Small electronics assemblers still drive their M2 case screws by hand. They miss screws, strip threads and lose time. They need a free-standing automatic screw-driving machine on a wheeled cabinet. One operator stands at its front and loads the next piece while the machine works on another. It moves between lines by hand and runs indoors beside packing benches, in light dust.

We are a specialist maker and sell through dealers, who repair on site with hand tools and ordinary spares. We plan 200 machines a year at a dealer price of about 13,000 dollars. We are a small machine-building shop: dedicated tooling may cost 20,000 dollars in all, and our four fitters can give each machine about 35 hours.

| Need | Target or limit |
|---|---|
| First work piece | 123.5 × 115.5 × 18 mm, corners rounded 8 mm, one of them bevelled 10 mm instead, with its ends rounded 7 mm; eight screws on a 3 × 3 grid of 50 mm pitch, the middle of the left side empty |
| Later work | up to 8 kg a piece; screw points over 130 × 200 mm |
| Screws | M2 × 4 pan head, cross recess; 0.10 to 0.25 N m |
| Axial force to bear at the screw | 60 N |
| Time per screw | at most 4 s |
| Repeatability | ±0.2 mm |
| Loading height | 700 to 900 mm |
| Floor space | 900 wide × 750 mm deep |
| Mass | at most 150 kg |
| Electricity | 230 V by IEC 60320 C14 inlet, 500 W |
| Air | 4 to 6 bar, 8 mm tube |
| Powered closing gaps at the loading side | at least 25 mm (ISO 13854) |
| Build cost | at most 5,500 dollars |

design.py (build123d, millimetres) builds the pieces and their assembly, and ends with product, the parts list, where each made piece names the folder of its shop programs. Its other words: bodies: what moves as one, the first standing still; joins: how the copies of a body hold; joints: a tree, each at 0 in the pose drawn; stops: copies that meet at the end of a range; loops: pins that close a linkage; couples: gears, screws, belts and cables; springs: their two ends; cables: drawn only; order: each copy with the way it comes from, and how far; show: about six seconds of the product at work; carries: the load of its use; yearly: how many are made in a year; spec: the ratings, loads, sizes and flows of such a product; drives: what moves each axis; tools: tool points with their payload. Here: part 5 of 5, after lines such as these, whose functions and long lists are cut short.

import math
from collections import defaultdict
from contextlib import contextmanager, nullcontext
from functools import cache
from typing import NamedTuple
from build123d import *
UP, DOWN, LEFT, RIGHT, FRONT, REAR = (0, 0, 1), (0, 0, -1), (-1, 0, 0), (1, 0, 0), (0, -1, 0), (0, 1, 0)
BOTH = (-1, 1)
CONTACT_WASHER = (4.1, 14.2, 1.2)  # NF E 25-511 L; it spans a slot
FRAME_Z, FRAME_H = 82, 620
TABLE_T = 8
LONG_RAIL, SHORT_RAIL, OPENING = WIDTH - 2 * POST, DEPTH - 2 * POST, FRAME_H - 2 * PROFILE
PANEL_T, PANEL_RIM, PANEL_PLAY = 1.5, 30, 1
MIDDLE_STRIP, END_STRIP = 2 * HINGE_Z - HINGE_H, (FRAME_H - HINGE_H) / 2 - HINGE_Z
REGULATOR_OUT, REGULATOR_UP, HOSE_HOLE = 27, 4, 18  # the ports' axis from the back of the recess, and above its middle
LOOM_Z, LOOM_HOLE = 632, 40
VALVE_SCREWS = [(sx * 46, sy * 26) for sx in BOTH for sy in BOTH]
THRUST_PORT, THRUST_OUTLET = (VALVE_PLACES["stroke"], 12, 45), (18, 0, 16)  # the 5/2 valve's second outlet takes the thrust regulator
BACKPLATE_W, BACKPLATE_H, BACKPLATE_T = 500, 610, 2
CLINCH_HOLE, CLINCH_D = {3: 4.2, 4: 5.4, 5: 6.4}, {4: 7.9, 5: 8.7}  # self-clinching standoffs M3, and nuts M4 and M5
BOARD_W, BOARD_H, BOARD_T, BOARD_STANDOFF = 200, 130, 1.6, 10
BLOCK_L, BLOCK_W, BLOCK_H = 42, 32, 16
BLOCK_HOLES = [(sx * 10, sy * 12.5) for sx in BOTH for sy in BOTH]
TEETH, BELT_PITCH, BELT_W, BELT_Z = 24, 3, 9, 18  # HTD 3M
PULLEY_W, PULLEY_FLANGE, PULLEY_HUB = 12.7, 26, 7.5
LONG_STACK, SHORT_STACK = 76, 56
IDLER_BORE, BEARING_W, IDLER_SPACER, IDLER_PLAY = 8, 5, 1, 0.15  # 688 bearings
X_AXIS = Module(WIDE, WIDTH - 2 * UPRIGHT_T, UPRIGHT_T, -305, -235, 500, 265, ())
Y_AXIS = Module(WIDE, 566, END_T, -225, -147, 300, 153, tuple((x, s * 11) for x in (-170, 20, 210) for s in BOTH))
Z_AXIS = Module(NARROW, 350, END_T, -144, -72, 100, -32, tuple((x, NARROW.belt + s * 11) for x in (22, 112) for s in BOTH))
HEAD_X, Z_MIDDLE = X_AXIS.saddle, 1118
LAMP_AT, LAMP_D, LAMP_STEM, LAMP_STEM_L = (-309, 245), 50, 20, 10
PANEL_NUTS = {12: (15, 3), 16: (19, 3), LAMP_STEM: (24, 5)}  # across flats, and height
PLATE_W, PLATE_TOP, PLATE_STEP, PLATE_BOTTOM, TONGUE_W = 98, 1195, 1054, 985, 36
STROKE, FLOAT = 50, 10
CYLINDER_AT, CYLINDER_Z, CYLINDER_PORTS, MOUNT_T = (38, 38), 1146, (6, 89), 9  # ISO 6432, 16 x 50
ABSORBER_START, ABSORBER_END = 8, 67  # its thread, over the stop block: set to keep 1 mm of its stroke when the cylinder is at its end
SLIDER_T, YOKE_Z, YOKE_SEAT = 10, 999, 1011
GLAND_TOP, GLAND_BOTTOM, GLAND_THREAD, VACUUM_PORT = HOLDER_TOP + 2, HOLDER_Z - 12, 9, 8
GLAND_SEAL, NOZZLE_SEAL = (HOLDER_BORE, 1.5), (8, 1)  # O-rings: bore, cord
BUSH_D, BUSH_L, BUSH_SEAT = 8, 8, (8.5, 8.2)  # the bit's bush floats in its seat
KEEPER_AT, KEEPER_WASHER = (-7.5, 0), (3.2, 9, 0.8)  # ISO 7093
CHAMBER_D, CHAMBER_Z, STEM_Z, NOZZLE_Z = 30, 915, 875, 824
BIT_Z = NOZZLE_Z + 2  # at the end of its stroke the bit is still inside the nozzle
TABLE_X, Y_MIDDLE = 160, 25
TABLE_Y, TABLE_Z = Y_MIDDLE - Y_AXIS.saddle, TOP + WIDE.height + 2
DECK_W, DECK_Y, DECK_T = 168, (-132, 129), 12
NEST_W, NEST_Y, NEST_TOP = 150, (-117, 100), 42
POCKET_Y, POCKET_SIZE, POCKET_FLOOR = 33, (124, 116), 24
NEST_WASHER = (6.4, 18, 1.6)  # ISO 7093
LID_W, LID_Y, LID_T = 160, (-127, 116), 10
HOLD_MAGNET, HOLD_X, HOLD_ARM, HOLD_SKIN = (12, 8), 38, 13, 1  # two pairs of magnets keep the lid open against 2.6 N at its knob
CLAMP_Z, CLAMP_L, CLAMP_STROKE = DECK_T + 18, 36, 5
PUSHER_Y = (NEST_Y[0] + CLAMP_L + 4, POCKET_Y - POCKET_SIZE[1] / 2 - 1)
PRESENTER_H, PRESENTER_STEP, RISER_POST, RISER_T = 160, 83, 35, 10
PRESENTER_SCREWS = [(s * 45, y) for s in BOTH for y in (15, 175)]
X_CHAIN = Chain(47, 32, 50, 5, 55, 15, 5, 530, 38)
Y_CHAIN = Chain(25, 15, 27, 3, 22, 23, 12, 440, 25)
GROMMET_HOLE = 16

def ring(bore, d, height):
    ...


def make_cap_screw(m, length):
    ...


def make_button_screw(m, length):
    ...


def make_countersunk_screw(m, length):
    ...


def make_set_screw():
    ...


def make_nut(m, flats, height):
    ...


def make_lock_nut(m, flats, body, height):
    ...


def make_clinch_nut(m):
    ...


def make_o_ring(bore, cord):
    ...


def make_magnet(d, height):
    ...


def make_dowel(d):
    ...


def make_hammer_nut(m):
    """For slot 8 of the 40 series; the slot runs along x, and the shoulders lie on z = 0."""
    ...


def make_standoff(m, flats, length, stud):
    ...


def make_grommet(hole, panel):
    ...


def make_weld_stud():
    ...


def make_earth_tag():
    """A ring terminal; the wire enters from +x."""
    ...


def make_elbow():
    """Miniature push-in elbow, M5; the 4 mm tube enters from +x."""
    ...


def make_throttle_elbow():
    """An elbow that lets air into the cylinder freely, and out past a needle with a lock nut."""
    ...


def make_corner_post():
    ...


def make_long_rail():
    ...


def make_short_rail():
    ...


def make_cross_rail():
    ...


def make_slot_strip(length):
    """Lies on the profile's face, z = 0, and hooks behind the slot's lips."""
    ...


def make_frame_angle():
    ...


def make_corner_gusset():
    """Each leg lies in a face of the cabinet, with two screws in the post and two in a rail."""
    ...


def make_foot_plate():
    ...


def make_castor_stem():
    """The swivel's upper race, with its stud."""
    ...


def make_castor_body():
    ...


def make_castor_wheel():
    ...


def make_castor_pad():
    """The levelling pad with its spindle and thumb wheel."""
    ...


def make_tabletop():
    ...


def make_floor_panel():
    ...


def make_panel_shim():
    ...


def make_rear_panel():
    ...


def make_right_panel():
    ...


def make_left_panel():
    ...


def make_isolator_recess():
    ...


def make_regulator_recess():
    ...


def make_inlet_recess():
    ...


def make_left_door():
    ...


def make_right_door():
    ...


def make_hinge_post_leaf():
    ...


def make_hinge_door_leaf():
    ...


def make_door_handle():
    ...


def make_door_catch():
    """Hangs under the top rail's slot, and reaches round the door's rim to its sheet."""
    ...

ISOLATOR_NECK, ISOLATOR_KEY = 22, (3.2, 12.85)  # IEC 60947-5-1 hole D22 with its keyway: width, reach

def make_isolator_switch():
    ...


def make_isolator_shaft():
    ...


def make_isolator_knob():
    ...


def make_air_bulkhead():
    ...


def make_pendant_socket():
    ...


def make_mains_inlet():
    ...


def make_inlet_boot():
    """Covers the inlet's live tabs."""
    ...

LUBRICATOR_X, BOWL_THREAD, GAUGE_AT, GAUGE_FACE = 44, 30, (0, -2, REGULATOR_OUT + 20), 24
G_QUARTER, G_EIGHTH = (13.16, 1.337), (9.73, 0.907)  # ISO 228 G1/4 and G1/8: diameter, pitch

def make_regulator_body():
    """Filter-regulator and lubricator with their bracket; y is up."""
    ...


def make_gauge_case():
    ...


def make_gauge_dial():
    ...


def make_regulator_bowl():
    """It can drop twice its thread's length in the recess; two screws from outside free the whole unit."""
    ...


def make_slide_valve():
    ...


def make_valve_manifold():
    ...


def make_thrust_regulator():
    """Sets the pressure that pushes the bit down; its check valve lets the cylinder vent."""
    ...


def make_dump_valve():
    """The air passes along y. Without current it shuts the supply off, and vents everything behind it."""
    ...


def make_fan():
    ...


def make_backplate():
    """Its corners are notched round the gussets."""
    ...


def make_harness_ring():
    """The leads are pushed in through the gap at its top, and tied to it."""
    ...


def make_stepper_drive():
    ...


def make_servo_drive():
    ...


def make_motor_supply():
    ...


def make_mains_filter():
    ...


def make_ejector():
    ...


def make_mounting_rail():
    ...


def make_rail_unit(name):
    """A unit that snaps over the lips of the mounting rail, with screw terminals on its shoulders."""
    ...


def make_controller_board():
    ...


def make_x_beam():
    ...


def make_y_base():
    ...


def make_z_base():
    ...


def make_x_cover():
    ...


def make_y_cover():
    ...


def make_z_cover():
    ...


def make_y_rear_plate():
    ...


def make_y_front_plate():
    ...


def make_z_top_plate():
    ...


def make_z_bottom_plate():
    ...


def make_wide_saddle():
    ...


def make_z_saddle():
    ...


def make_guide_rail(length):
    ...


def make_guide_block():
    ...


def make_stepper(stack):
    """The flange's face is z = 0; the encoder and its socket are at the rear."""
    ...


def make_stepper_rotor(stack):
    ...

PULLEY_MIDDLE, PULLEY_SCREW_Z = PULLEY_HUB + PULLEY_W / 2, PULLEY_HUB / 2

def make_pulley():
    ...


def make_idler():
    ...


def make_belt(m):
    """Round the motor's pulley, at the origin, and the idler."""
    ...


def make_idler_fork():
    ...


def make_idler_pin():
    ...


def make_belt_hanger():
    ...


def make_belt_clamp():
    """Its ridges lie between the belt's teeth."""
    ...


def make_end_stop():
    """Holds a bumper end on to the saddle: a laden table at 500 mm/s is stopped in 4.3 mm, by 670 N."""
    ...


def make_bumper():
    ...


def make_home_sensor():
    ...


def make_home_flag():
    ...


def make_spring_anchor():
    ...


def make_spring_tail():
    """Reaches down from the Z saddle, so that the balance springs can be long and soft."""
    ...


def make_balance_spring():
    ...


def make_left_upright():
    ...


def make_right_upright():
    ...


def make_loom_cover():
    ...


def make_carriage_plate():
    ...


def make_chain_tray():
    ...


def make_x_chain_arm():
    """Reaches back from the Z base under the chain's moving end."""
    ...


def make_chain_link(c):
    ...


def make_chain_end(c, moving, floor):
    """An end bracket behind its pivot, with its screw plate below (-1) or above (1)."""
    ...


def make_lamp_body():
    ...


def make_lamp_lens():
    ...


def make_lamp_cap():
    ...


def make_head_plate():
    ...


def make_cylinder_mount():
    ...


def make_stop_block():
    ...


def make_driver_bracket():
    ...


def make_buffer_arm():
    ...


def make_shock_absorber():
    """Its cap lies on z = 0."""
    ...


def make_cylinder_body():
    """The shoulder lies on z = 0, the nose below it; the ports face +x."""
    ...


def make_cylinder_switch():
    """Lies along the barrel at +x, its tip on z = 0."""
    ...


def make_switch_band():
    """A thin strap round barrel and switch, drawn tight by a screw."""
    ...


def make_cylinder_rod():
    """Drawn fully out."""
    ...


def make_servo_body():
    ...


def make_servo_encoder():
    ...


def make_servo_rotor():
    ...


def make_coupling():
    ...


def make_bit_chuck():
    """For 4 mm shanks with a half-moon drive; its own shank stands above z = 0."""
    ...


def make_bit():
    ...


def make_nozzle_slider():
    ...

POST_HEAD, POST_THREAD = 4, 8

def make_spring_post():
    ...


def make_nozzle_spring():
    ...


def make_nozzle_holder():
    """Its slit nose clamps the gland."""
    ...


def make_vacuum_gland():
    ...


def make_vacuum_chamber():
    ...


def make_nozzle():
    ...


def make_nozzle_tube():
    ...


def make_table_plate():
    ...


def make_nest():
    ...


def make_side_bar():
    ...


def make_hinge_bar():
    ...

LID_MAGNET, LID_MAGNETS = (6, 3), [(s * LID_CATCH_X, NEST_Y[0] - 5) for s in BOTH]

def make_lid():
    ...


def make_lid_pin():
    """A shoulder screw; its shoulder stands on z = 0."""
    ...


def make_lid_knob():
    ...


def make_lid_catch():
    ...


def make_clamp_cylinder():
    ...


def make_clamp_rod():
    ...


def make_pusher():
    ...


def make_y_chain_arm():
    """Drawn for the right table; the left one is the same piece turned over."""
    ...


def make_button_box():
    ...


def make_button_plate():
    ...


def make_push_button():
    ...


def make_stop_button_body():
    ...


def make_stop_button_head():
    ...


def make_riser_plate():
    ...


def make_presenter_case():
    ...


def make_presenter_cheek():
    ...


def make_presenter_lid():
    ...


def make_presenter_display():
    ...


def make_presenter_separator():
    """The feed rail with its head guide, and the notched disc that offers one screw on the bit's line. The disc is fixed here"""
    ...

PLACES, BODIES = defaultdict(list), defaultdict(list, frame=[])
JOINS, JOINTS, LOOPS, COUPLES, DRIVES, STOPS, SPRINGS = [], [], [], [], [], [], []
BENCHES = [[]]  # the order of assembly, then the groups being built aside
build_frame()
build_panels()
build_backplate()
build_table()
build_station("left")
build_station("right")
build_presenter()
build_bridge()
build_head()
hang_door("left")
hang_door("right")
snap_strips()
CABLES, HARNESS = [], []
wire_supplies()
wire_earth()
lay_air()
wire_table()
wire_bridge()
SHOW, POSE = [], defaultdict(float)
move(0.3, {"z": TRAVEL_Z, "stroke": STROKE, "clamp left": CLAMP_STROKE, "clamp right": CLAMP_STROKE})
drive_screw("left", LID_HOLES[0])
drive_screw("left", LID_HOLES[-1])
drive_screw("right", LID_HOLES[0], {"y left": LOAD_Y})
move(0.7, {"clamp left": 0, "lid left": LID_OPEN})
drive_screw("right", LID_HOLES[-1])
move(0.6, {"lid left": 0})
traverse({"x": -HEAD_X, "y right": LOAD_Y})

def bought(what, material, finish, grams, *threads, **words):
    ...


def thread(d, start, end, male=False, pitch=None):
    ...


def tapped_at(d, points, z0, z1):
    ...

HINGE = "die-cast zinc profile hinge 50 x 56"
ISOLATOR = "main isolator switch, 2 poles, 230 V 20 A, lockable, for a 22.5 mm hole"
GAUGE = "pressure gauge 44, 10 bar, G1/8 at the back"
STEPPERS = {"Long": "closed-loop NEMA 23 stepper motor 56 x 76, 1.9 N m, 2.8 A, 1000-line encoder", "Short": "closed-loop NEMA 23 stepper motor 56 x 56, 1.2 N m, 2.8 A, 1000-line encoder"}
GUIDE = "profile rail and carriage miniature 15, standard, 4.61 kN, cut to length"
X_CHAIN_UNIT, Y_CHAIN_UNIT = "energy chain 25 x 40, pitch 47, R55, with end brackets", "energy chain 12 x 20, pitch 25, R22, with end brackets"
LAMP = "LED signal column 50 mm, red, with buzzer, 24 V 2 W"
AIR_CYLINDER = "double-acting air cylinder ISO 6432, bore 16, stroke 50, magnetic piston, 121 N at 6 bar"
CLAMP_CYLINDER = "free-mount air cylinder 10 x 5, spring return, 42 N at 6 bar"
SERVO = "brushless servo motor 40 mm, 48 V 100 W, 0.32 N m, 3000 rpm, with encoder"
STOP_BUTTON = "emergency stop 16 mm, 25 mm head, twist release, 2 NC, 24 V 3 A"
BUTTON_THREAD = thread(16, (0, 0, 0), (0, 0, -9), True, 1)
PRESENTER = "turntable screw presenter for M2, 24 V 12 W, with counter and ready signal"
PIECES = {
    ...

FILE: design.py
    "Hinge post leaf": bought(HINGE, "zinc", "aluminium", 50),
    "Hinge door leaf": bought(HINGE, "zinc", "aluminium", 45),
    "Door handle": bought("flush door pull 108 x 50, snap-in", "ABS", "black plastic", 20),
    "Door catch": bought("magnetic catch for slot 8 profile, 40 N", "PA6", "black plastic", 25),
    "Isolator switch": bought(ISOLATOR, "PA6-GF30 V0", "grey plastic", 140, thread(ISOLATOR_NECK, (0, 0, 0), (0, 0, 4), True, 1)),
    "Isolator shaft": bought(ISOLATOR, "PA6-GF30 V0", "grey plastic", 5),
    "Isolator collar": bought("yellow collar 68 for an isolator, M22 x 1", "PA6", "#e8b83a plastic", 14, thread(ISOLATOR_NECK, (0, 0, 0), (0, 0, 4), pitch=1)),
    "Isolator knob": bought("red padlock knob 64 for a 6 mm square shaft", "PA6", "#d5202c plastic", 30),
    "Air bulkhead": bought("bulkhead push-in union M16, 8 mm tube", "brass", "nickel", 32, thread(16, (0, 0, 0), (0, 0, -10), True, 1)),
    "Pendant socket": bought("circular panel socket M12, 4 poles", "PA6", "black plastic", 4, thread(12, (0, 0, 0), (0, 0, -8), True, 1)),
    "Mains inlet": bought("IEC 60320 C14 mains inlet, 250 V 10 A, snap-in", "PA6 V0", "black plastic", 9),
    **{f"Panel nut M{d}": bought(f"panel nut M{d} x 1, brass", "brass", "nickel", d / 5, thread(d, (0, 0, 0), (0, 0, height), pitch=1)) for d, (_, height) in PANEL_NUTS.items()},
    "Regulator body": bought("air regulator with filter and lubricator, G1/4, 10 bar", "die-cast aluminium", "black paint", 430,
                             thread(G_QUARTER[0], (-32, 0, REGULATOR_OUT), (-21, 0, REGULATOR_OUT), pitch=G_QUARTER[1]),
                             thread(G_EIGHTH[0], GAUGE_AT, (*GAUGE_AT[:2], GAUGE_AT[2] - 9), pitch=G_EIGHTH[1]),
                             *[thread(BOWL_THREAD, (x, -25, REGULATOR_OUT), (x, -16, REGULATOR_OUT), pitch=1.5) for x in (0, LUBRICATOR_X)]),
    "Gauge case": bought(GAUGE, "mild steel", "black paint", 50, thread(G_EIGHTH[0], (0, 0, 0), (0, 0, -7), True, G_EIGHTH[1])),
    "Gauge dial": bought(GAUGE, "aluminium", "white paint", 4),
    "Regulator bowl": bought("polycarbonate bowl M30 x 1.5 with drain, 10 bar", "PC", "clear", 18, thread(BOWL_THREAD, (0, 0, 0), (0, 0, -6), True, 1.5)),
    "Slide valve": bought("hand sleeve valve G1/4, 8 mm tube, 10 bar", "aluminium", "#1d78b8 paint", 50, thread(G_QUARTER[0], (0, 0, 0), (0, 0, -8), True, G_QUARTER[1])),
    "Valve manifold": bought("manifold with one 5/2 and three 3/2 solenoid valves, 24 V 2.5 W each", "aluminium", "aluminium", 620, *tapped_at(3, VALVE_SCREWS, 0, 7),
                             *tapped_at(5, [THRUST_PORT[:2]], THRUST_PORT[2], THRUST_PORT[2] - 4.5)),
    "Thrust regulator": bought("miniature air regulator with check valve, M5, 4 mm tube, 1 to 8 bar", "brass", "nickel", 18, thread(5, (0, 0, 0), (0, 0, -3.5), True)),
    "Dump valve": bought("soft-start and dump solenoid valve 3/2, normally closed, with silencer and pressure switch, 24 V 2 W", "aluminium", "aluminium", 290),
    "Fan": bought("fan 120 x 25, 24 V 3 W", "PBT-GF30", "black plastic", 150),
    "Stepper drive": bought("closed-loop stepper driver 48 V 5 A, with enable input and alarm output", "aluminium", "black paint", 280),
    "Servo drive": bought("servo driver 48 V 10 A, speed and torque limit set by RS-485", "PC-ABS V0", "dark grey plastic", 800),
    "Motor supply": bought("enclosed power supply 230 V to 48 V, 350 W, overload proof, with a terminal cover", "aluminium", "aluminium", 760),
    "Mains filter": bought("mains filter 230 V 6 A", "mild steel", "zinc steel", 150),
    "Ejector": bought("vacuum ejector with filter, silencer and vacuum switch 24 V", "aluminium", "dark grey plastic", 180),
    "Mounting rail": bought("top-hat rail 35 x 7.5, 450 long", "mild steel", "zinc steel", 160),
    "Earth bar": bought("earth terminal block, 6 ways, for top-hat rail", "PA6 V0", "#8fb020 plastic", 110),
    "Breaker": bought("circuit breaker C6, 2 poles, 230 V 6 A", "PA6 V0", "white plastic", 220),
    "Contactor": bought("contactor 48 V DC 20 A, with mirror contact, coil 24 V 3 W with suppressor", "PA6 V0", "light grey plastic", 380),
    "Safety relay": bought("two-channel safety relay 24 V 2 W, manual reset, instant and delayed contacts", "PA6 V0", "yellow plastic", 190),
    "Logic supply": bought("rail power supply 230 V to 24 V, 60 W", "PC V0", "light grey plastic", 330),
    "Terminal row": bought("terminal block, 12 ways, 24 A, for top-hat rail", "PA6 V0", "grey plastic", 130),

    **{f"Guide rail {m.rail_length}": bought(GUIDE, "bearing steel", "ground steel", 1.06 * m.rail_length) for m in (X_AXIS, Y_AXIS, Z_AXIS)},
    "Guide block": bought(GUIDE, "bearing steel", "ground steel", 59, *tapped_at(3, BLOCK_HOLES, BLOCK_H, BLOCK_H - 4)),
    "Long stepper": bought(STEPPERS["Long"], "laminated steel", "black paint", 850),
    "Long stepper rotor": bought(STEPPERS["Long"], "steel", "ground steel", 290),
    "Short stepper": bought(STEPPERS["Short"], "laminated steel", "black paint", 610),
    "Short stepper rotor": bought(STEPPERS["Short"], "steel", "ground steel", 180),
    "Pulley": bought("timing pulley HTD 3M, 24 teeth, 9 mm belt, bore 8", "aluminium 6061", "aluminium", 14,
                     thread(4, (4, 0, PULLEY_SCREW_Z), (8, 0, PULLEY_SCREW_Z)), thread(4, (0, 4, PULLEY_SCREW_Z), (0, 8, PULLEY_SCREW_Z))),
    "Idler": bought("timing idler pulley HTD 3M, 24 teeth, 9 mm belt, for two 688 bearings", "aluminium 6061", "aluminium", 7),
    **{f"{name} belt": bought(f"timing belt round-tooth 3 mm, 9 wide, open, {length:.0f} long, polyurethane with steel cords", "rubber", "white rubber", round(0.02 * length), flexible=True)
       for name, m in (("X", X_AXIS), ("Y", Y_AXIS), ("Z", Z_AXIS)) for length in [2 * (m.idler - m.motor) + TEETH * BELT_PITCH]},
    "Belt clamp": bought("toothed clamp plate for HTD 3M, 9 wide", "aluminium 6061", "aluminium", 8),
    "Bumper": bought("polyurethane buffer 10 x 15, Shore A 90, with an M4 stud", "rubber", "black rubber", 2, thread(4, (0, 0, 0), (0, 0, -5), True)),
    "Home sensor": bought("slotted optical sensor, 5 mm gap, 24 V, PNP", "PBT-GF30", "black plastic", 4),
    "Spring anchor": bought("tension spring anchor post M3 x 10, with an eye", "stainless steel", "stainless steel", 1.3, thread(3, (0, 0, 0), (0, 0, -5), True)),
    **{f"X chain {part}": bought(X_CHAIN_UNIT, "PA6", "black plastic", 22) for part in ("link", "fixed end", "moving end")},
    **{f"Y chain {part}": bought(Y_CHAIN_UNIT, "PA6", "black plastic", 3.5) for part in ("link", "fixed end", "moving end")},
    "Lamp body": bought(LAMP, "ABS", "#efece4 plastic", 170, thread(LAMP_STEM, (0, 0, 0), (0, 0, -LAMP_STEM_L), True, 1)),
    "Lamp lens": bought(LAMP, "PC", "#d80f22 plastic", 20),
    "Lamp cap": bought(LAMP, "ABS", "#efece4 plastic", 12),

    "Cylinder body": bought(AIR_CYLINDER, "stainless steel 304 and aluminium", "aluminium", 82, thread(16, (0, 0, 0), (0, 0, -17), True, 1.5),
                            *[thread(5, (9, 0, z), (4.5, 0, z)) for z in CYLINDER_PORTS]),
    "Cylinder rod": bought(AIR_CYLINDER, "stainless steel", "chrome", 31, thread(6, (0, 0, -22 - STROKE), (0, 0, -38 - STROKE), True)),
    "Cylinder switch": bought("magnetic cylinder switch 24 V", "PA6", "black plastic", 2),
    "Switch band": bought("band clip for a switch on a 16 mm round cylinder", "stainless steel", "stainless steel", 1, flexible=True),
    "Shock absorber": bought("hydraulic shock absorber M8 x 1, 6 mm stroke", "steel", "blackened steel", 20, thread(8, (0, 0, ABSORBER_START), (0, 0, ABSORBER_END), True, 1)),
    "Spring post": bought("shoulder screw 5 x 55, M4", "stainless steel", "stainless steel", 11,
                          thread(4, (0, 0, PLATE_STEP - YOKE_Z), (0, 0, PLATE_STEP - YOKE_Z + POST_THREAD), True)),
    "Servo body": bought(SERVO, "aluminium", "aluminium", 330),
    "Servo encoder": bought(SERVO, "PBT-GF30", "black plastic", 50),
    "Servo rotor": bought(SERVO, "steel", "ground steel", 75),
    "Bit chuck": bought("quick-change bit chuck, 4 mm, with a spring clip", "steel", "blackened steel", 12),
    "Bit": bought("screwdriver bit PH0, 4 mm half-moon shank, 200 long, hardened", "tool steel", "blackened steel", 14),

    "Lid knob": bought("ball knob 20 on a stem, M5 x 10 stud", "bakelite", "black plastic", 10, thread(5, (0, 0, 0), (0, 0, -LID_T), True)),
    "Lid catch": bought("magnetic catch 20 x 24 x 10 in an aluminium case", "aluminium", "aluminium", 14),
    "Lid switch": bought("magnetic catch 20 x 24 x 10 with a reed switch, 24 V, in an aluminium case", "aluminium", "aluminium", 14),
    "Clamp cylinder": bought(CLAMP_CYLINDER, "aluminium", "dark grey paint", 90, thread(5, (0, NEST_Y[0], DECK_T + 8), (0, NEST_Y[0] + 4.5, DECK_T + 8))),
    "Clamp rod": bought(CLAMP_CYLINDER, "stainless steel", "chrome", 6, thread(4, (0, PUSHER_Y[0], CLAMP_Z), (0, PUSHER_Y[0] + 8, CLAMP_Z), True)),

    "Push button": bought("panel push button 16 mm, momentary, flush, short body, 3 A", "stainless steel", "stainless steel", 14, BUTTON_THREAD),
    "Stop button body": bought(STOP_BUTTON, "zinc", "chrome", 20, BUTTON_THREAD),
    "Stop button head": bought(STOP_BUTTON, "PA6", "#c21c30 plastic", 6),
    "Presenter case": bought(PRESENTER, "steel", "aluminium", 2200, *tapped_at(4, PRESENTER_SCREWS, 0, 8)),
    "Presenter cheek": bought(PRESENTER, "steel", "black paint", 300),
    "Presenter lid": bought(PRESENTER, "acrylic", "grey plastic", 30),
    "Presenter display": bought(PRESENTER, "PC", "#6d68a8 plastic", 5),
    "Presenter separator": bought(PRESENTER, "stainless steel", "stainless steel", 90),
}


def copies(name, piece):
    return [at * piece for at in PLACES[name]]


if __name__ == "__main__":
    assembly = Compound(children=[
        *copies("Corner post", make_corner_post()),  # Corner post
        *copies("Long rail", make_long_rail()),  # Long rail
        *copies("Short rail", make_short_rail()),  # Short rail
        *copies("Hammer nut M6", make_hammer_nut(6)),  # Hammer nut M6
        *copies("Frame angle", make_frame_angle()),  # Frame angle
        *copies("Corner gusset", make_corner_gusset()),  # Corner gusset
        *copies("Cross rail", make_cross_rail()),  # Cross rail
        *copies("Hammer nut M4", make_hammer_nut(4)),  # Hammer nut M4
        *copies("Hammer nut M5", make_hammer_nut(5)),  # Hammer nut M5
        *copies("Floor panel", make_floor_panel()),  # Floor panel
        *copies("Foot plate", make_foot_plate()),  # Foot plate
        *copies("Castor stem", make_castor_stem()),  # Castor stem
        *copies("Castor body", make_castor_body()),  # Castor body
        *copies("Castor wheel", make_castor_wheel()),  # Castor wheel
        *copies("Castor pad", make_castor_pad()),  # Castor pad
        *copies("Rear panel", make_rear_panel()),  # Rear panel
        *copies("Panel shim", make_panel_shim()),  # Panel shim
        *copies("Right panel", make_right_panel()),  # Right panel
        *copies("Fan", make_fan()),  # Fan
        *copies("Nut M4", make_nut(4, 7, 3.2)),  # Nut M4
        *copies("Left panel", make_left_panel()),  # Left panel
        *copies("Isolator recess", make_isolator_recess()),  # Isolator recess
        *copies("Regulator recess", make_regulator_recess()),  # Regulator recess
        *copies("Inlet recess", make_inlet_recess()),  # Inlet recess
        *copies("Isolator switch", make_isolator_switch()),  # Isolator switch
        *copies("Isolator shaft", make_isolator_shaft()),  # Isolator shaft
        *copies("Isolator collar", ring(ISOLATOR_NECK, 68, 4)),  # Isolator collar
        *copies("Panel nut M12", make_nut(12, *PANEL_NUTS[12])),  # Panel nut M12
        *copies("Panel nut M16", make_nut(16, *PANEL_NUTS[16])),  # Panel nut M16
        *copies("Panel nut M20", make_nut(LAMP_STEM, *PANEL_NUTS[LAMP_STEM])),  # Panel nut M20
        *copies("Earth stud", make_weld_stud()),  # Earth stud
        *copies("Weld stud", make_weld_stud()),  # Weld stud
        *copies("Contact washer", ring(*CONTACT_WASHER)),  # Contact washer
        *copies("Washer M3", ring(*KEEPER_WASHER)),  # Washer M3
        *copies("Washer M6", ring(*NEST_WASHER)),  # Washer M6
        *copies("Hose grommet", make_grommet(HOSE_HOLE, PANEL_T)),  # Hose grommet
        *copies("Earth tag", make_earth_tag()),  # Earth tag
        *copies("Isolator knob", make_isolator_knob()),  # Isolator knob
        *copies("Air bulkhead", make_air_bulkhead()),  # Air bulkhead
        *copies("Pendant socket", make_pendant_socket()),  # Pendant socket
        *copies("Mains inlet", make_mains_inlet()),  # Mains inlet
        *copies("Regulator body", make_regulator_body()),  # Regulator body
        *copies("Gauge case", make_gauge_case()),  # Gauge case
        *copies("Gauge dial", make_gauge_dial()),  # Gauge dial
        *copies("Regulator bowl", make_regulator_bowl()),  # Regulator bowl
        *copies("Slide valve", make_slide_valve()),  # Slide valve
        *copies("Valve manifold", make_valve_manifold()),  # Valve manifold
        *copies("Thrust regulator", make_thrust_regulator()),  # Thrust regulator
        *copies("Dump valve", make_dump_valve()),  # Dump valve
        *copies("Loom grommet", make_grommet(LOOM_HOLE, PANEL_T)),  # Loom grommet
        *copies("Backplate", make_backplate()),  # Backplate
        *copies("Stepper drive", make_stepper_drive()),  # Stepper drive
        *copies("Servo drive", make_servo_drive()),  # Servo drive
        *copies("Motor supply", make_motor_supply()),  # Motor supply
        *copies("Mains filter", make_mains_filter()),  # Mains filter
        *copies("Ejector", make_ejector()),  # Ejector
        *copies("Mounting rail", make_mounting_rail()),  # Mounting rail
        *copies("Earth bar", make_rail_unit("Earth bar")),  # Earth bar
        *copies("Breaker", make_rail_unit("Breaker")),  # Breaker
        *copies("Contactor", make_rail_unit("Contactor")),  # Contactor
        *copies("Safety relay", make_rail_unit("Safety relay")),  # Safety relay
        *copies("Logic supply", make_rail_unit("Logic supply")),  # Logic supply
        *copies("Terminal row", make_rail_unit("Terminal row")),  # Terminal row
        *copies("Board standoff", ring(3, CLINCH_HOLE[3], BOARD_STANDOFF + BACKPLATE_T)),  # Board standoff
        *copies("Clinch nut M4", make_clinch_nut(4)),  # Clinch nut M4
        *copies("Clinch nut M5", make_clinch_nut(5)),  # Clinch nut M5
        *copies("Harness ring", make_harness_ring()),  # Harness ring
        *copies("Inlet boot", make_inlet_boot()),  # Inlet boot
        *copies("Controller board", make_controller_board()),  # Controller board
        *copies("Tabletop", make_tabletop()),  # Tabletop
        *copies("Dowel 4x12", make_dowel(4)),  # Dowel 4x12
        *copies("Dowel 6x16", make_dowel(6)),  # Dowel 6x16
        *copies("Left upright", make_left_upright()),  # Left upright
        *copies("Right upright", make_right_upright()),  # Right upright
        *copies("Table grommet", make_grommet(GROMMET_HOLE, TABLE_T)),  # Table grommet
        *copies("Y base", make_y_base()),  # Y base
        *copies("Guide rail 400", make_guide_rail(Y_AXIS.rail_length)),  # Guide rail 400
        *copies("Guide block", make_guide_block()),  # Guide block
        *copies("Long stepper", make_stepper(LONG_STACK)),  # Long stepper
        *copies("Long stepper rotor", make_stepper_rotor(LONG_STACK)),  # Long stepper rotor
        *copies("Pulley", make_pulley()),  # Pulley
        *copies("Set screw", make_set_screw()),  # Set screw
        *copies("Idler fork", make_idler_fork()),  # Idler fork
        *copies("Idler", make_idler()),  # Idler
        *copies("Bearing outer ring", ring(10.8, 16, BEARING_W)),  # Bearing outer ring
        *copies("Bearing inner ring", ring(8, 10.6, BEARING_W)),  # Bearing inner ring
        *copies("Spacer ring", ring(IDLER_BORE + 0.05, 10, IDLER_SPACER)),  # Spacer ring
        *copies("Bearing spacer", ring(IDLER_BORE + 0.05, 10, PULLEY_W - 2 * BEARING_W)),  # Bearing spacer
        *copies("Idler pin", make_idler_pin()),  # Idler pin
        *copies("Wide saddle", make_wide_saddle()),  # Wide saddle
        *copies("Belt hanger", make_belt_hanger()),  # Belt hanger
        *copies("Belt clamp", make_belt_clamp()),  # Belt clamp
        *copies("Home flag", make_home_flag()),  # Home flag
        *copies("Y belt", make_belt(Y_AXIS)),  # Y belt
        *copies("End stop", make_end_stop()),  # End stop
        *copies("Bumper", make_bumper()),  # Bumper
        *copies("Home sensor", make_home_sensor()),  # Home sensor
        *copies("Y rear plate", make_y_rear_plate()),  # Y rear plate
        *copies("Y front plate", make_y_front_plate()),  # Y front plate
        *copies("Y cover", make_y_cover()),  # Y cover
        *copies("Table plate", make_table_plate()),  # Table plate
        *copies("Hinge bar", make_hinge_bar()),  # Hinge bar
        *copies("Y chain arm", make_y_chain_arm()),  # Y chain arm
        *copies("Y chain moving end", make_chain_end(Y_CHAIN, moving=True, floor=1)),  # Y chain moving end
        *copies("Nest", make_nest()),  # Nest
        *copies("Side bar", make_side_bar()),  # Side bar
        *copies("Lid catch", make_lid_catch()),  # Lid catch
        *copies("Lid switch", make_lid_catch()),  # Lid switch
        *copies("Clamp cylinder", make_clamp_cylinder()),  # Clamp cylinder
        *copies("Clamp rod", make_clamp_rod()),  # Clamp rod
        *copies("Pusher", make_pusher()),  # Pusher
        *copies("Elbow", make_elbow()),  # Elbow
        *copies("Lid", make_lid()),  # Lid
        *copies("Lid knob", make_lid_knob()),  # Lid knob
        *copies("Lid magnet", make_magnet(*LID_MAGNET)),  # Lid magnet
        *copies("Hold magnet", make_magnet(*HOLD_MAGNET)),  # Hold magnet
        *copies("Lid pin", make_lid_pin()),  # Lid pin
        *copies("Y chain fixed end", make_chain_end(Y_CHAIN, moving=False, floor=-1)),  # Y chain fixed end
        *copies("Y chain link", make_chain_link(Y_CHAIN)),  # Y chain link
        *copies("Button box", make_button_box()),  # Button box
        *copies("Button plate", make_button_plate()),  # Button plate
        *copies("Push button", make_push_button()),  # Push button
        *copies("Stop button body", make_stop_button_body()),  # Stop button body
        *copies("Stop button head", make_stop_button_head()),  # Stop button head
        *copies("Riser post", make_standoff(6, 10, RISER_POST, 7.5)),  # Riser post
        *copies("Riser plate", make_riser_plate()),  # Riser plate
        *copies("Presenter case", make_presenter_case()),  # Presenter case
        *copies("Presenter lid", make_presenter_lid()),  # Presenter lid
        *copies("Presenter display", make_presenter_display()),  # Presenter display
        *copies("Presenter separator", make_presenter_separator()),  # Presenter separator
        *copies("Presenter cheek", make_presenter_cheek()),  # Presenter cheek
        *copies("X beam", make_x_beam()),  # X beam
        *copies("Guide rail 600", make_guide_rail(X_AXIS.rail_length)),  # Guide rail 600
        *copies("X belt", make_belt(X_AXIS)),  # X belt
        *copies("X cover", make_x_cover()),  # X cover
        *copies("Carriage plate", make_carriage_plate()),  # Carriage plate
        *copies("Chain tray", make_chain_tray()),  # Chain tray
        *copies("X chain fixed end", make_chain_end(X_CHAIN, moving=False, floor=-1)),  # X chain fixed end
        *copies("Lamp body", make_lamp_body()),  # Lamp body
        *copies("Lamp lens", make_lamp_lens()),  # Lamp lens
        *copies("Lamp cap", make_lamp_cap()),  # Lamp cap
        *copies("Loom cover", make_loom_cover()),  # Loom cover
        *copies("Z base", make_z_base()),  # Z base
        *copies("X chain arm", make_x_chain_arm()),  # X chain arm
        *copies("X chain moving end", make_chain_end(X_CHAIN, moving=True, floor=-1)),  # X chain moving end
        *copies("Spring anchor", make_spring_anchor()),  # Spring anchor
        *copies("Spring tail", make_spring_tail()),  # Spring tail
        *copies("Guide rail 200", make_guide_rail(Z_AXIS.rail_length)),  # Guide rail 200
        *copies("Short stepper", make_stepper(SHORT_STACK)),  # Short stepper
        *copies("Short stepper rotor", make_stepper_rotor(SHORT_STACK)),  # Short stepper rotor
        *copies("Z saddle", make_z_saddle()),  # Z saddle
        *copies("Z belt", make_belt(Z_AXIS)),  # Z belt
        *copies("Balance spring", make_balance_spring()),  # Balance spring
        *copies("Z top plate", make_z_top_plate()),  # Z top plate
        *copies("Z bottom plate", make_z_bottom_plate()),  # Z bottom plate
        *copies("Z cover", make_z_cover()),  # Z cover
        *copies("X chain link", make_chain_link(X_CHAIN)),  # X chain link
        *copies("Head plate", make_head_plate()),  # Head plate
        *copies("Cylinder mount", make_cylinder_mount()),  # Cylinder mount
        *copies("Stop block", make_stop_block()),  # Stop block
        *copies("Nozzle slider", make_nozzle_slider()),  # Nozzle slider
        *copies("Nozzle spring", make_nozzle_spring()),  # Nozzle spring
        *copies("Spring post", make_spring_post()),  # Spring post
        *copies("Driver bracket", make_driver_bracket()),  # Driver bracket
        *copies("Buffer arm", make_buffer_arm()),  # Buffer arm
        *copies("Shock absorber", make_shock_absorber()),  # Shock absorber
        *copies("Thin nut M8", make_nut(8, 13, 4)),  # Thin nut M8
        *copies("Thin nut M12", make_nut(12, 18, 6)),  # Thin nut M12
        *copies("Thin nut M16", make_nut(16, 24, 8)),  # Thin nut M16
        *copies("Thin nut M6", make_nut(6, 10, 3)),  # Thin nut M6
        *copies("Cylinder body", make_cylinder_body()),  # Cylinder body
        *copies("Cylinder rod", make_cylinder_rod()),  # Cylinder rod
        *copies("Cylinder switch", make_cylinder_switch()),  # Cylinder switch
        *copies("Switch band", make_switch_band()),  # Switch band
        *copies("Throttle elbow", make_throttle_elbow()),  # Throttle elbow
        *copies("Servo body", make_servo_body()),  # Servo body
        *copies("Servo rotor", make_servo_rotor()),  # Servo rotor
        *copies("Servo encoder", make_servo_encoder()),  # Servo encoder
        *copies("Coupling", make_coupling()),  # Coupling
        *copies("Bit chuck", make_bit_chuck()),  # Bit chuck
        *copies("Nozzle holder", make_nozzle_holder()),  # Nozzle holder
        *copies("Vacuum gland", make_vacuum_gland()),  # Vacuum gland
        *copies("Gland seal", make_o_ring(*GLAND_SEAL)),  # Gland seal
        *copies("Nozzle seal", make_o_ring(*NOZZLE_SEAL)),  # Nozzle seal
        *copies("Bit bush", ring(4.04, BUSH_D, BUSH_L)),  # Bit bush
        *copies("Vacuum chamber", make_vacuum_chamber()),  # Vacuum chamber
        *copies("Nozzle", make_nozzle()),  # Nozzle
        *copies("Nozzle tube", make_nozzle_tube()),  # Nozzle tube
        *copies("Bit", make_bit()),  # Bit
        *copies("Door catch", make_door_catch()),  # Door catch
        *copies("Left door", make_left_door()),  # Left door
        *copies("Door handle", make_door_handle()),  # Door handle
        *copies("Hinge post leaf", make_hinge_post_leaf()),  # Hinge post leaf
        *copies("Hinge door leaf", make_hinge_door_leaf()),  # Hinge door leaf
        *copies("Lock nut M4", make_lock_nut(4, 7, 3.2, 5)),  # Lock nut M4
        *copies("Lock nut M5", make_lock_nut(5, 8, 4.7, 6.2)),  # Lock nut M5
        *copies("Right door", make_right_door()),  # Right door
        *copies("Slot strip 590", make_slot_strip(LONG_RAIL)),  # Slot strip 590
        *copies("Slot strip 490", make_slot_strip(SHORT_RAIL)),  # Slot strip 490
        *copies("Slot strip 620", make_slot_strip(FRAME_H)),  # Slot strip 620
        *copies("Slot strip 330", make_slot_strip(MIDDLE_STRIP)),  # Slot strip 330
        *copies("Slot strip 95", make_slot_strip(END_STRIP)),  # Slot strip 95
        *copies("Button screw M3x6", make_button_screw(3, 6)),  # Button screw M3x6
        *copies("Button screw M3x8", make_button_screw(3, 8)),  # Button screw M3x8
        *copies("Button screw M3x12", make_button_screw(3, 12)),  # Button screw M3x12
        *copies("Button screw M4x6", make_button_screw(4, 6)),  # Button screw M4x6
        *copies("Button screw M4x8", make_button_screw(4, 8)),  # Button screw M4x8
        *copies("Button screw M4x10", make_button_screw(4, 10)),  # Button screw M4x10
        *copies("Button screw M4x35", make_button_screw(4, 35)),  # Button screw M4x35
        *copies("Button screw M5x10", make_button_screw(5, 10)),  # Button screw M5x10
        *copies("Button screw M5x25", make_button_screw(5, 25)),  # Button screw M5x25
        *copies("Button screw M6x12", make_button_screw(6, 12)),  # Button screw M6x12
        *copies("Button screw M6x16", make_button_screw(6, 16)),  # Button screw M6x16
        *copies("Button screw M6x20", make_button_screw(6, 20)),  # Button screw M6x20
        *copies("Cap screw M3x5", make_cap_screw(3, 5)),  # Cap screw M3x5
        *copies("Cap screw M3x8", make_cap_screw(3, 8)),  # Cap screw M3x8
        *copies("Cap screw M3x10", make_cap_screw(3, 10)),  # Cap screw M3x10
        *copies("Cap screw M3x12", make_cap_screw(3, 12)),  # Cap screw M3x12
        *copies("Cap screw M3x16", make_cap_screw(3, 16)),  # Cap screw M3x16
        *copies("Cap screw M3x30", make_cap_screw(3, 30)),  # Cap screw M3x30
        *copies("Cap screw M4x12", make_cap_screw(4, 12)),  # Cap screw M4x12
        *copies("Cap screw M4x16", make_cap_screw(4, 16)),  # Cap screw M4x16
        *copies("Cap screw M4x20", make_cap_screw(4, 20)),  # Cap screw M4x20
        *copies("Cap screw M4x30", make_cap_screw(4, 30)),  # Cap screw M4x30
        *copies("Cap screw M4x35", make_cap_screw(4, 35)),  # Cap screw M4x35
        *copies("Cap screw M5x14", make_cap_screw(5, 14)),  # Cap screw M5x14
        *copies("Cap screw M5x30", make_cap_screw(5, 30)),  # Cap screw M5x30
        *copies("Cap screw M8x30", make_cap_screw(8, 30)),  # Cap screw M8x30
        *copies("Countersunk screw M3x12", make_countersunk_screw(3, 12)),  # Countersunk screw M3x12
        *copies("Countersunk screw M3x16", make_countersunk_screw(3, 16)),  # Countersunk screw M3x16
        *copies("Countersunk screw M4x16", make_countersunk_screw(4, 16)),  # Countersunk screw M4x16
        *copies("Countersunk screw M4x20", make_countersunk_screw(4, 20)),  # Countersunk screw M4x20
        *copies("Countersunk screw M5x12", make_countersunk_screw(5, 12)),  # Countersunk screw M5x12
        *copies("Countersunk screw M5x16", make_countersunk_screw(5, 16)),  # Countersunk screw M5x16
        *copies("Countersunk screw M6x16", make_countersunk_screw(6, 16)),  # Countersunk screw M6x16
        *copies("Countersunk screw M6x20", make_countersunk_screw(6, 20)),  # Countersunk screw M6x20
    ])

product = {
    "name": "Twin-table screw-driving gantry machine",
    "yearly": 200,
    "pieces": PIECES,
    "bodies": dict(BODIES),
    "joins": JOINS,
    "joints": JOINTS,
    "stops": STOPS,
    "loops": LOOPS,
    "couples": COUPLES,
    "springs": SPRINGS,
    "drives": DRIVES,
    "tools": [{"on": "Bit-1", "at": [HEAD_X, 0, BIT_Z], "payload_kg": 0.01},
              *[{"on": f"Nest-{k + 1}", "at": [side * TABLE_X, TABLE_Y + POCKET_Y, TABLE_Z + POCKET_FLOOR], "payload_kg": 8} for k, side in enumerate(BOTH)]],
    "order": BENCHES[0],
    "show": SHOW,
    # 230 V, 2.2 A: inlet, isolator, breaker C6, filter; from there the 24 V and the 48 V supply (1 mm2).
    # The doors open without a tool, so that every mains terminal is finger-safe or covered.
    # 48 V, 7.3 A: motor supply, two contactors in series, terminal row, five motor drives (1 mm2).
    # Each 5 A stepper drive feeds its 2.8 A motor and reads its encoder by one hybrid cable; step, direction, enable and ready go by the board's plug "drive".
    # 10 A servo drive: 8.5 A peak to the spindle motor, and its encoder, by the orange hybrid cable. The plug "servo" has run, ready, torque reached,
    # and an RS-485 pair that sets direction, speed and torque for each stage of each screw.
    # 24 V, 2.5 A: logic supply, safety relay, board (2 A fuse). 5 V, 0.5 A: the board's converter, for its processor and the stepper drives' signals.
    # Board inputs: four home sensors, two start and two clamp buttons, two lids shut, bit up, bit seated, screw ready, air pressure, vacuum reached,
    # torque reached, five drives ready, stop circuit closed. A broken lead reads as "not yet".
    # Board outputs, by low-side transistors: four valves, lamp, buzzer. Fan and presenter run on the board's 24 V. The pendant has a serial port of its own.
    # Interlocks: no cycle without air; X and the tables move only with Z and the bit up; a drive that is not ready halts all; a screw is good only if
    # its torque comes with the bit seated. While a lid is open its table stands, and X keeps to the presenter, where it parks, and the other side;
    # homing wants both lids shut. Under power a table comes no further forward than LOAD_Y.
    # Stop circuit: both channels of the stop button, and the reset button, go to the safety relay. Its instant contacts feed the dump valve and, through
    # the plug "safety", all four valves: a stop vents the stroke and both clamps at once, and the board brakes the axes. 0.15 s later its delayed contacts
    # drop both contactors, whose mirror contacts lie in the reset loop. So all five drives are cut, and the logic stays on.
    # No axis has a brake: without power the balance springs lift the nozzle clear of the work, and without air the bit sinks only inside the nozzle.
    # Earth: inlet, earth bar, rail and backplate; from the bar a lead each to frame, tabletop, beam, all four panels and both doors.
    # Air: inlet, slide valve, regulator at 4 to 6 bar (the lubricator stays dry), dump valve, valves. At the thrust regulator's 2.6 bar the bit presses
    # with 60 N; with at most 13 N from the nozzle and 20 N from the springs, Z then holds 93 N of the 105 that it has at rest.
    # A throttle in each port of the driver's cylinder sets the speed of its stroke. The stroke ends before the bit touches the screw:
    # Z waits at TOUCH_Z for "bit seated", and then feeds the bit into the recess at 10 mm/s.
    "cables": CABLES,
    "carries": [{"on": [f"Nest-{k}"], "newtons": 80} for k in (1, 2)],
    "spec": {"grams": 125000,
             "volts": 230, "watts": 500,
             "loads": [{"on": "Bit-1", "newtons": 60, "way": list(UP), "at": [HEAD_X, 0, BIT_Z]}],
             "flows": [{"of": "air", "bar": -0.6, "in": [HEAD_X + 1.5, 0, NOZZLE_Z + 0.7], "out": [HEAD_X + VACUUM_PORT + 12, 0, GLAND_TOP + 8.5]}]},
}
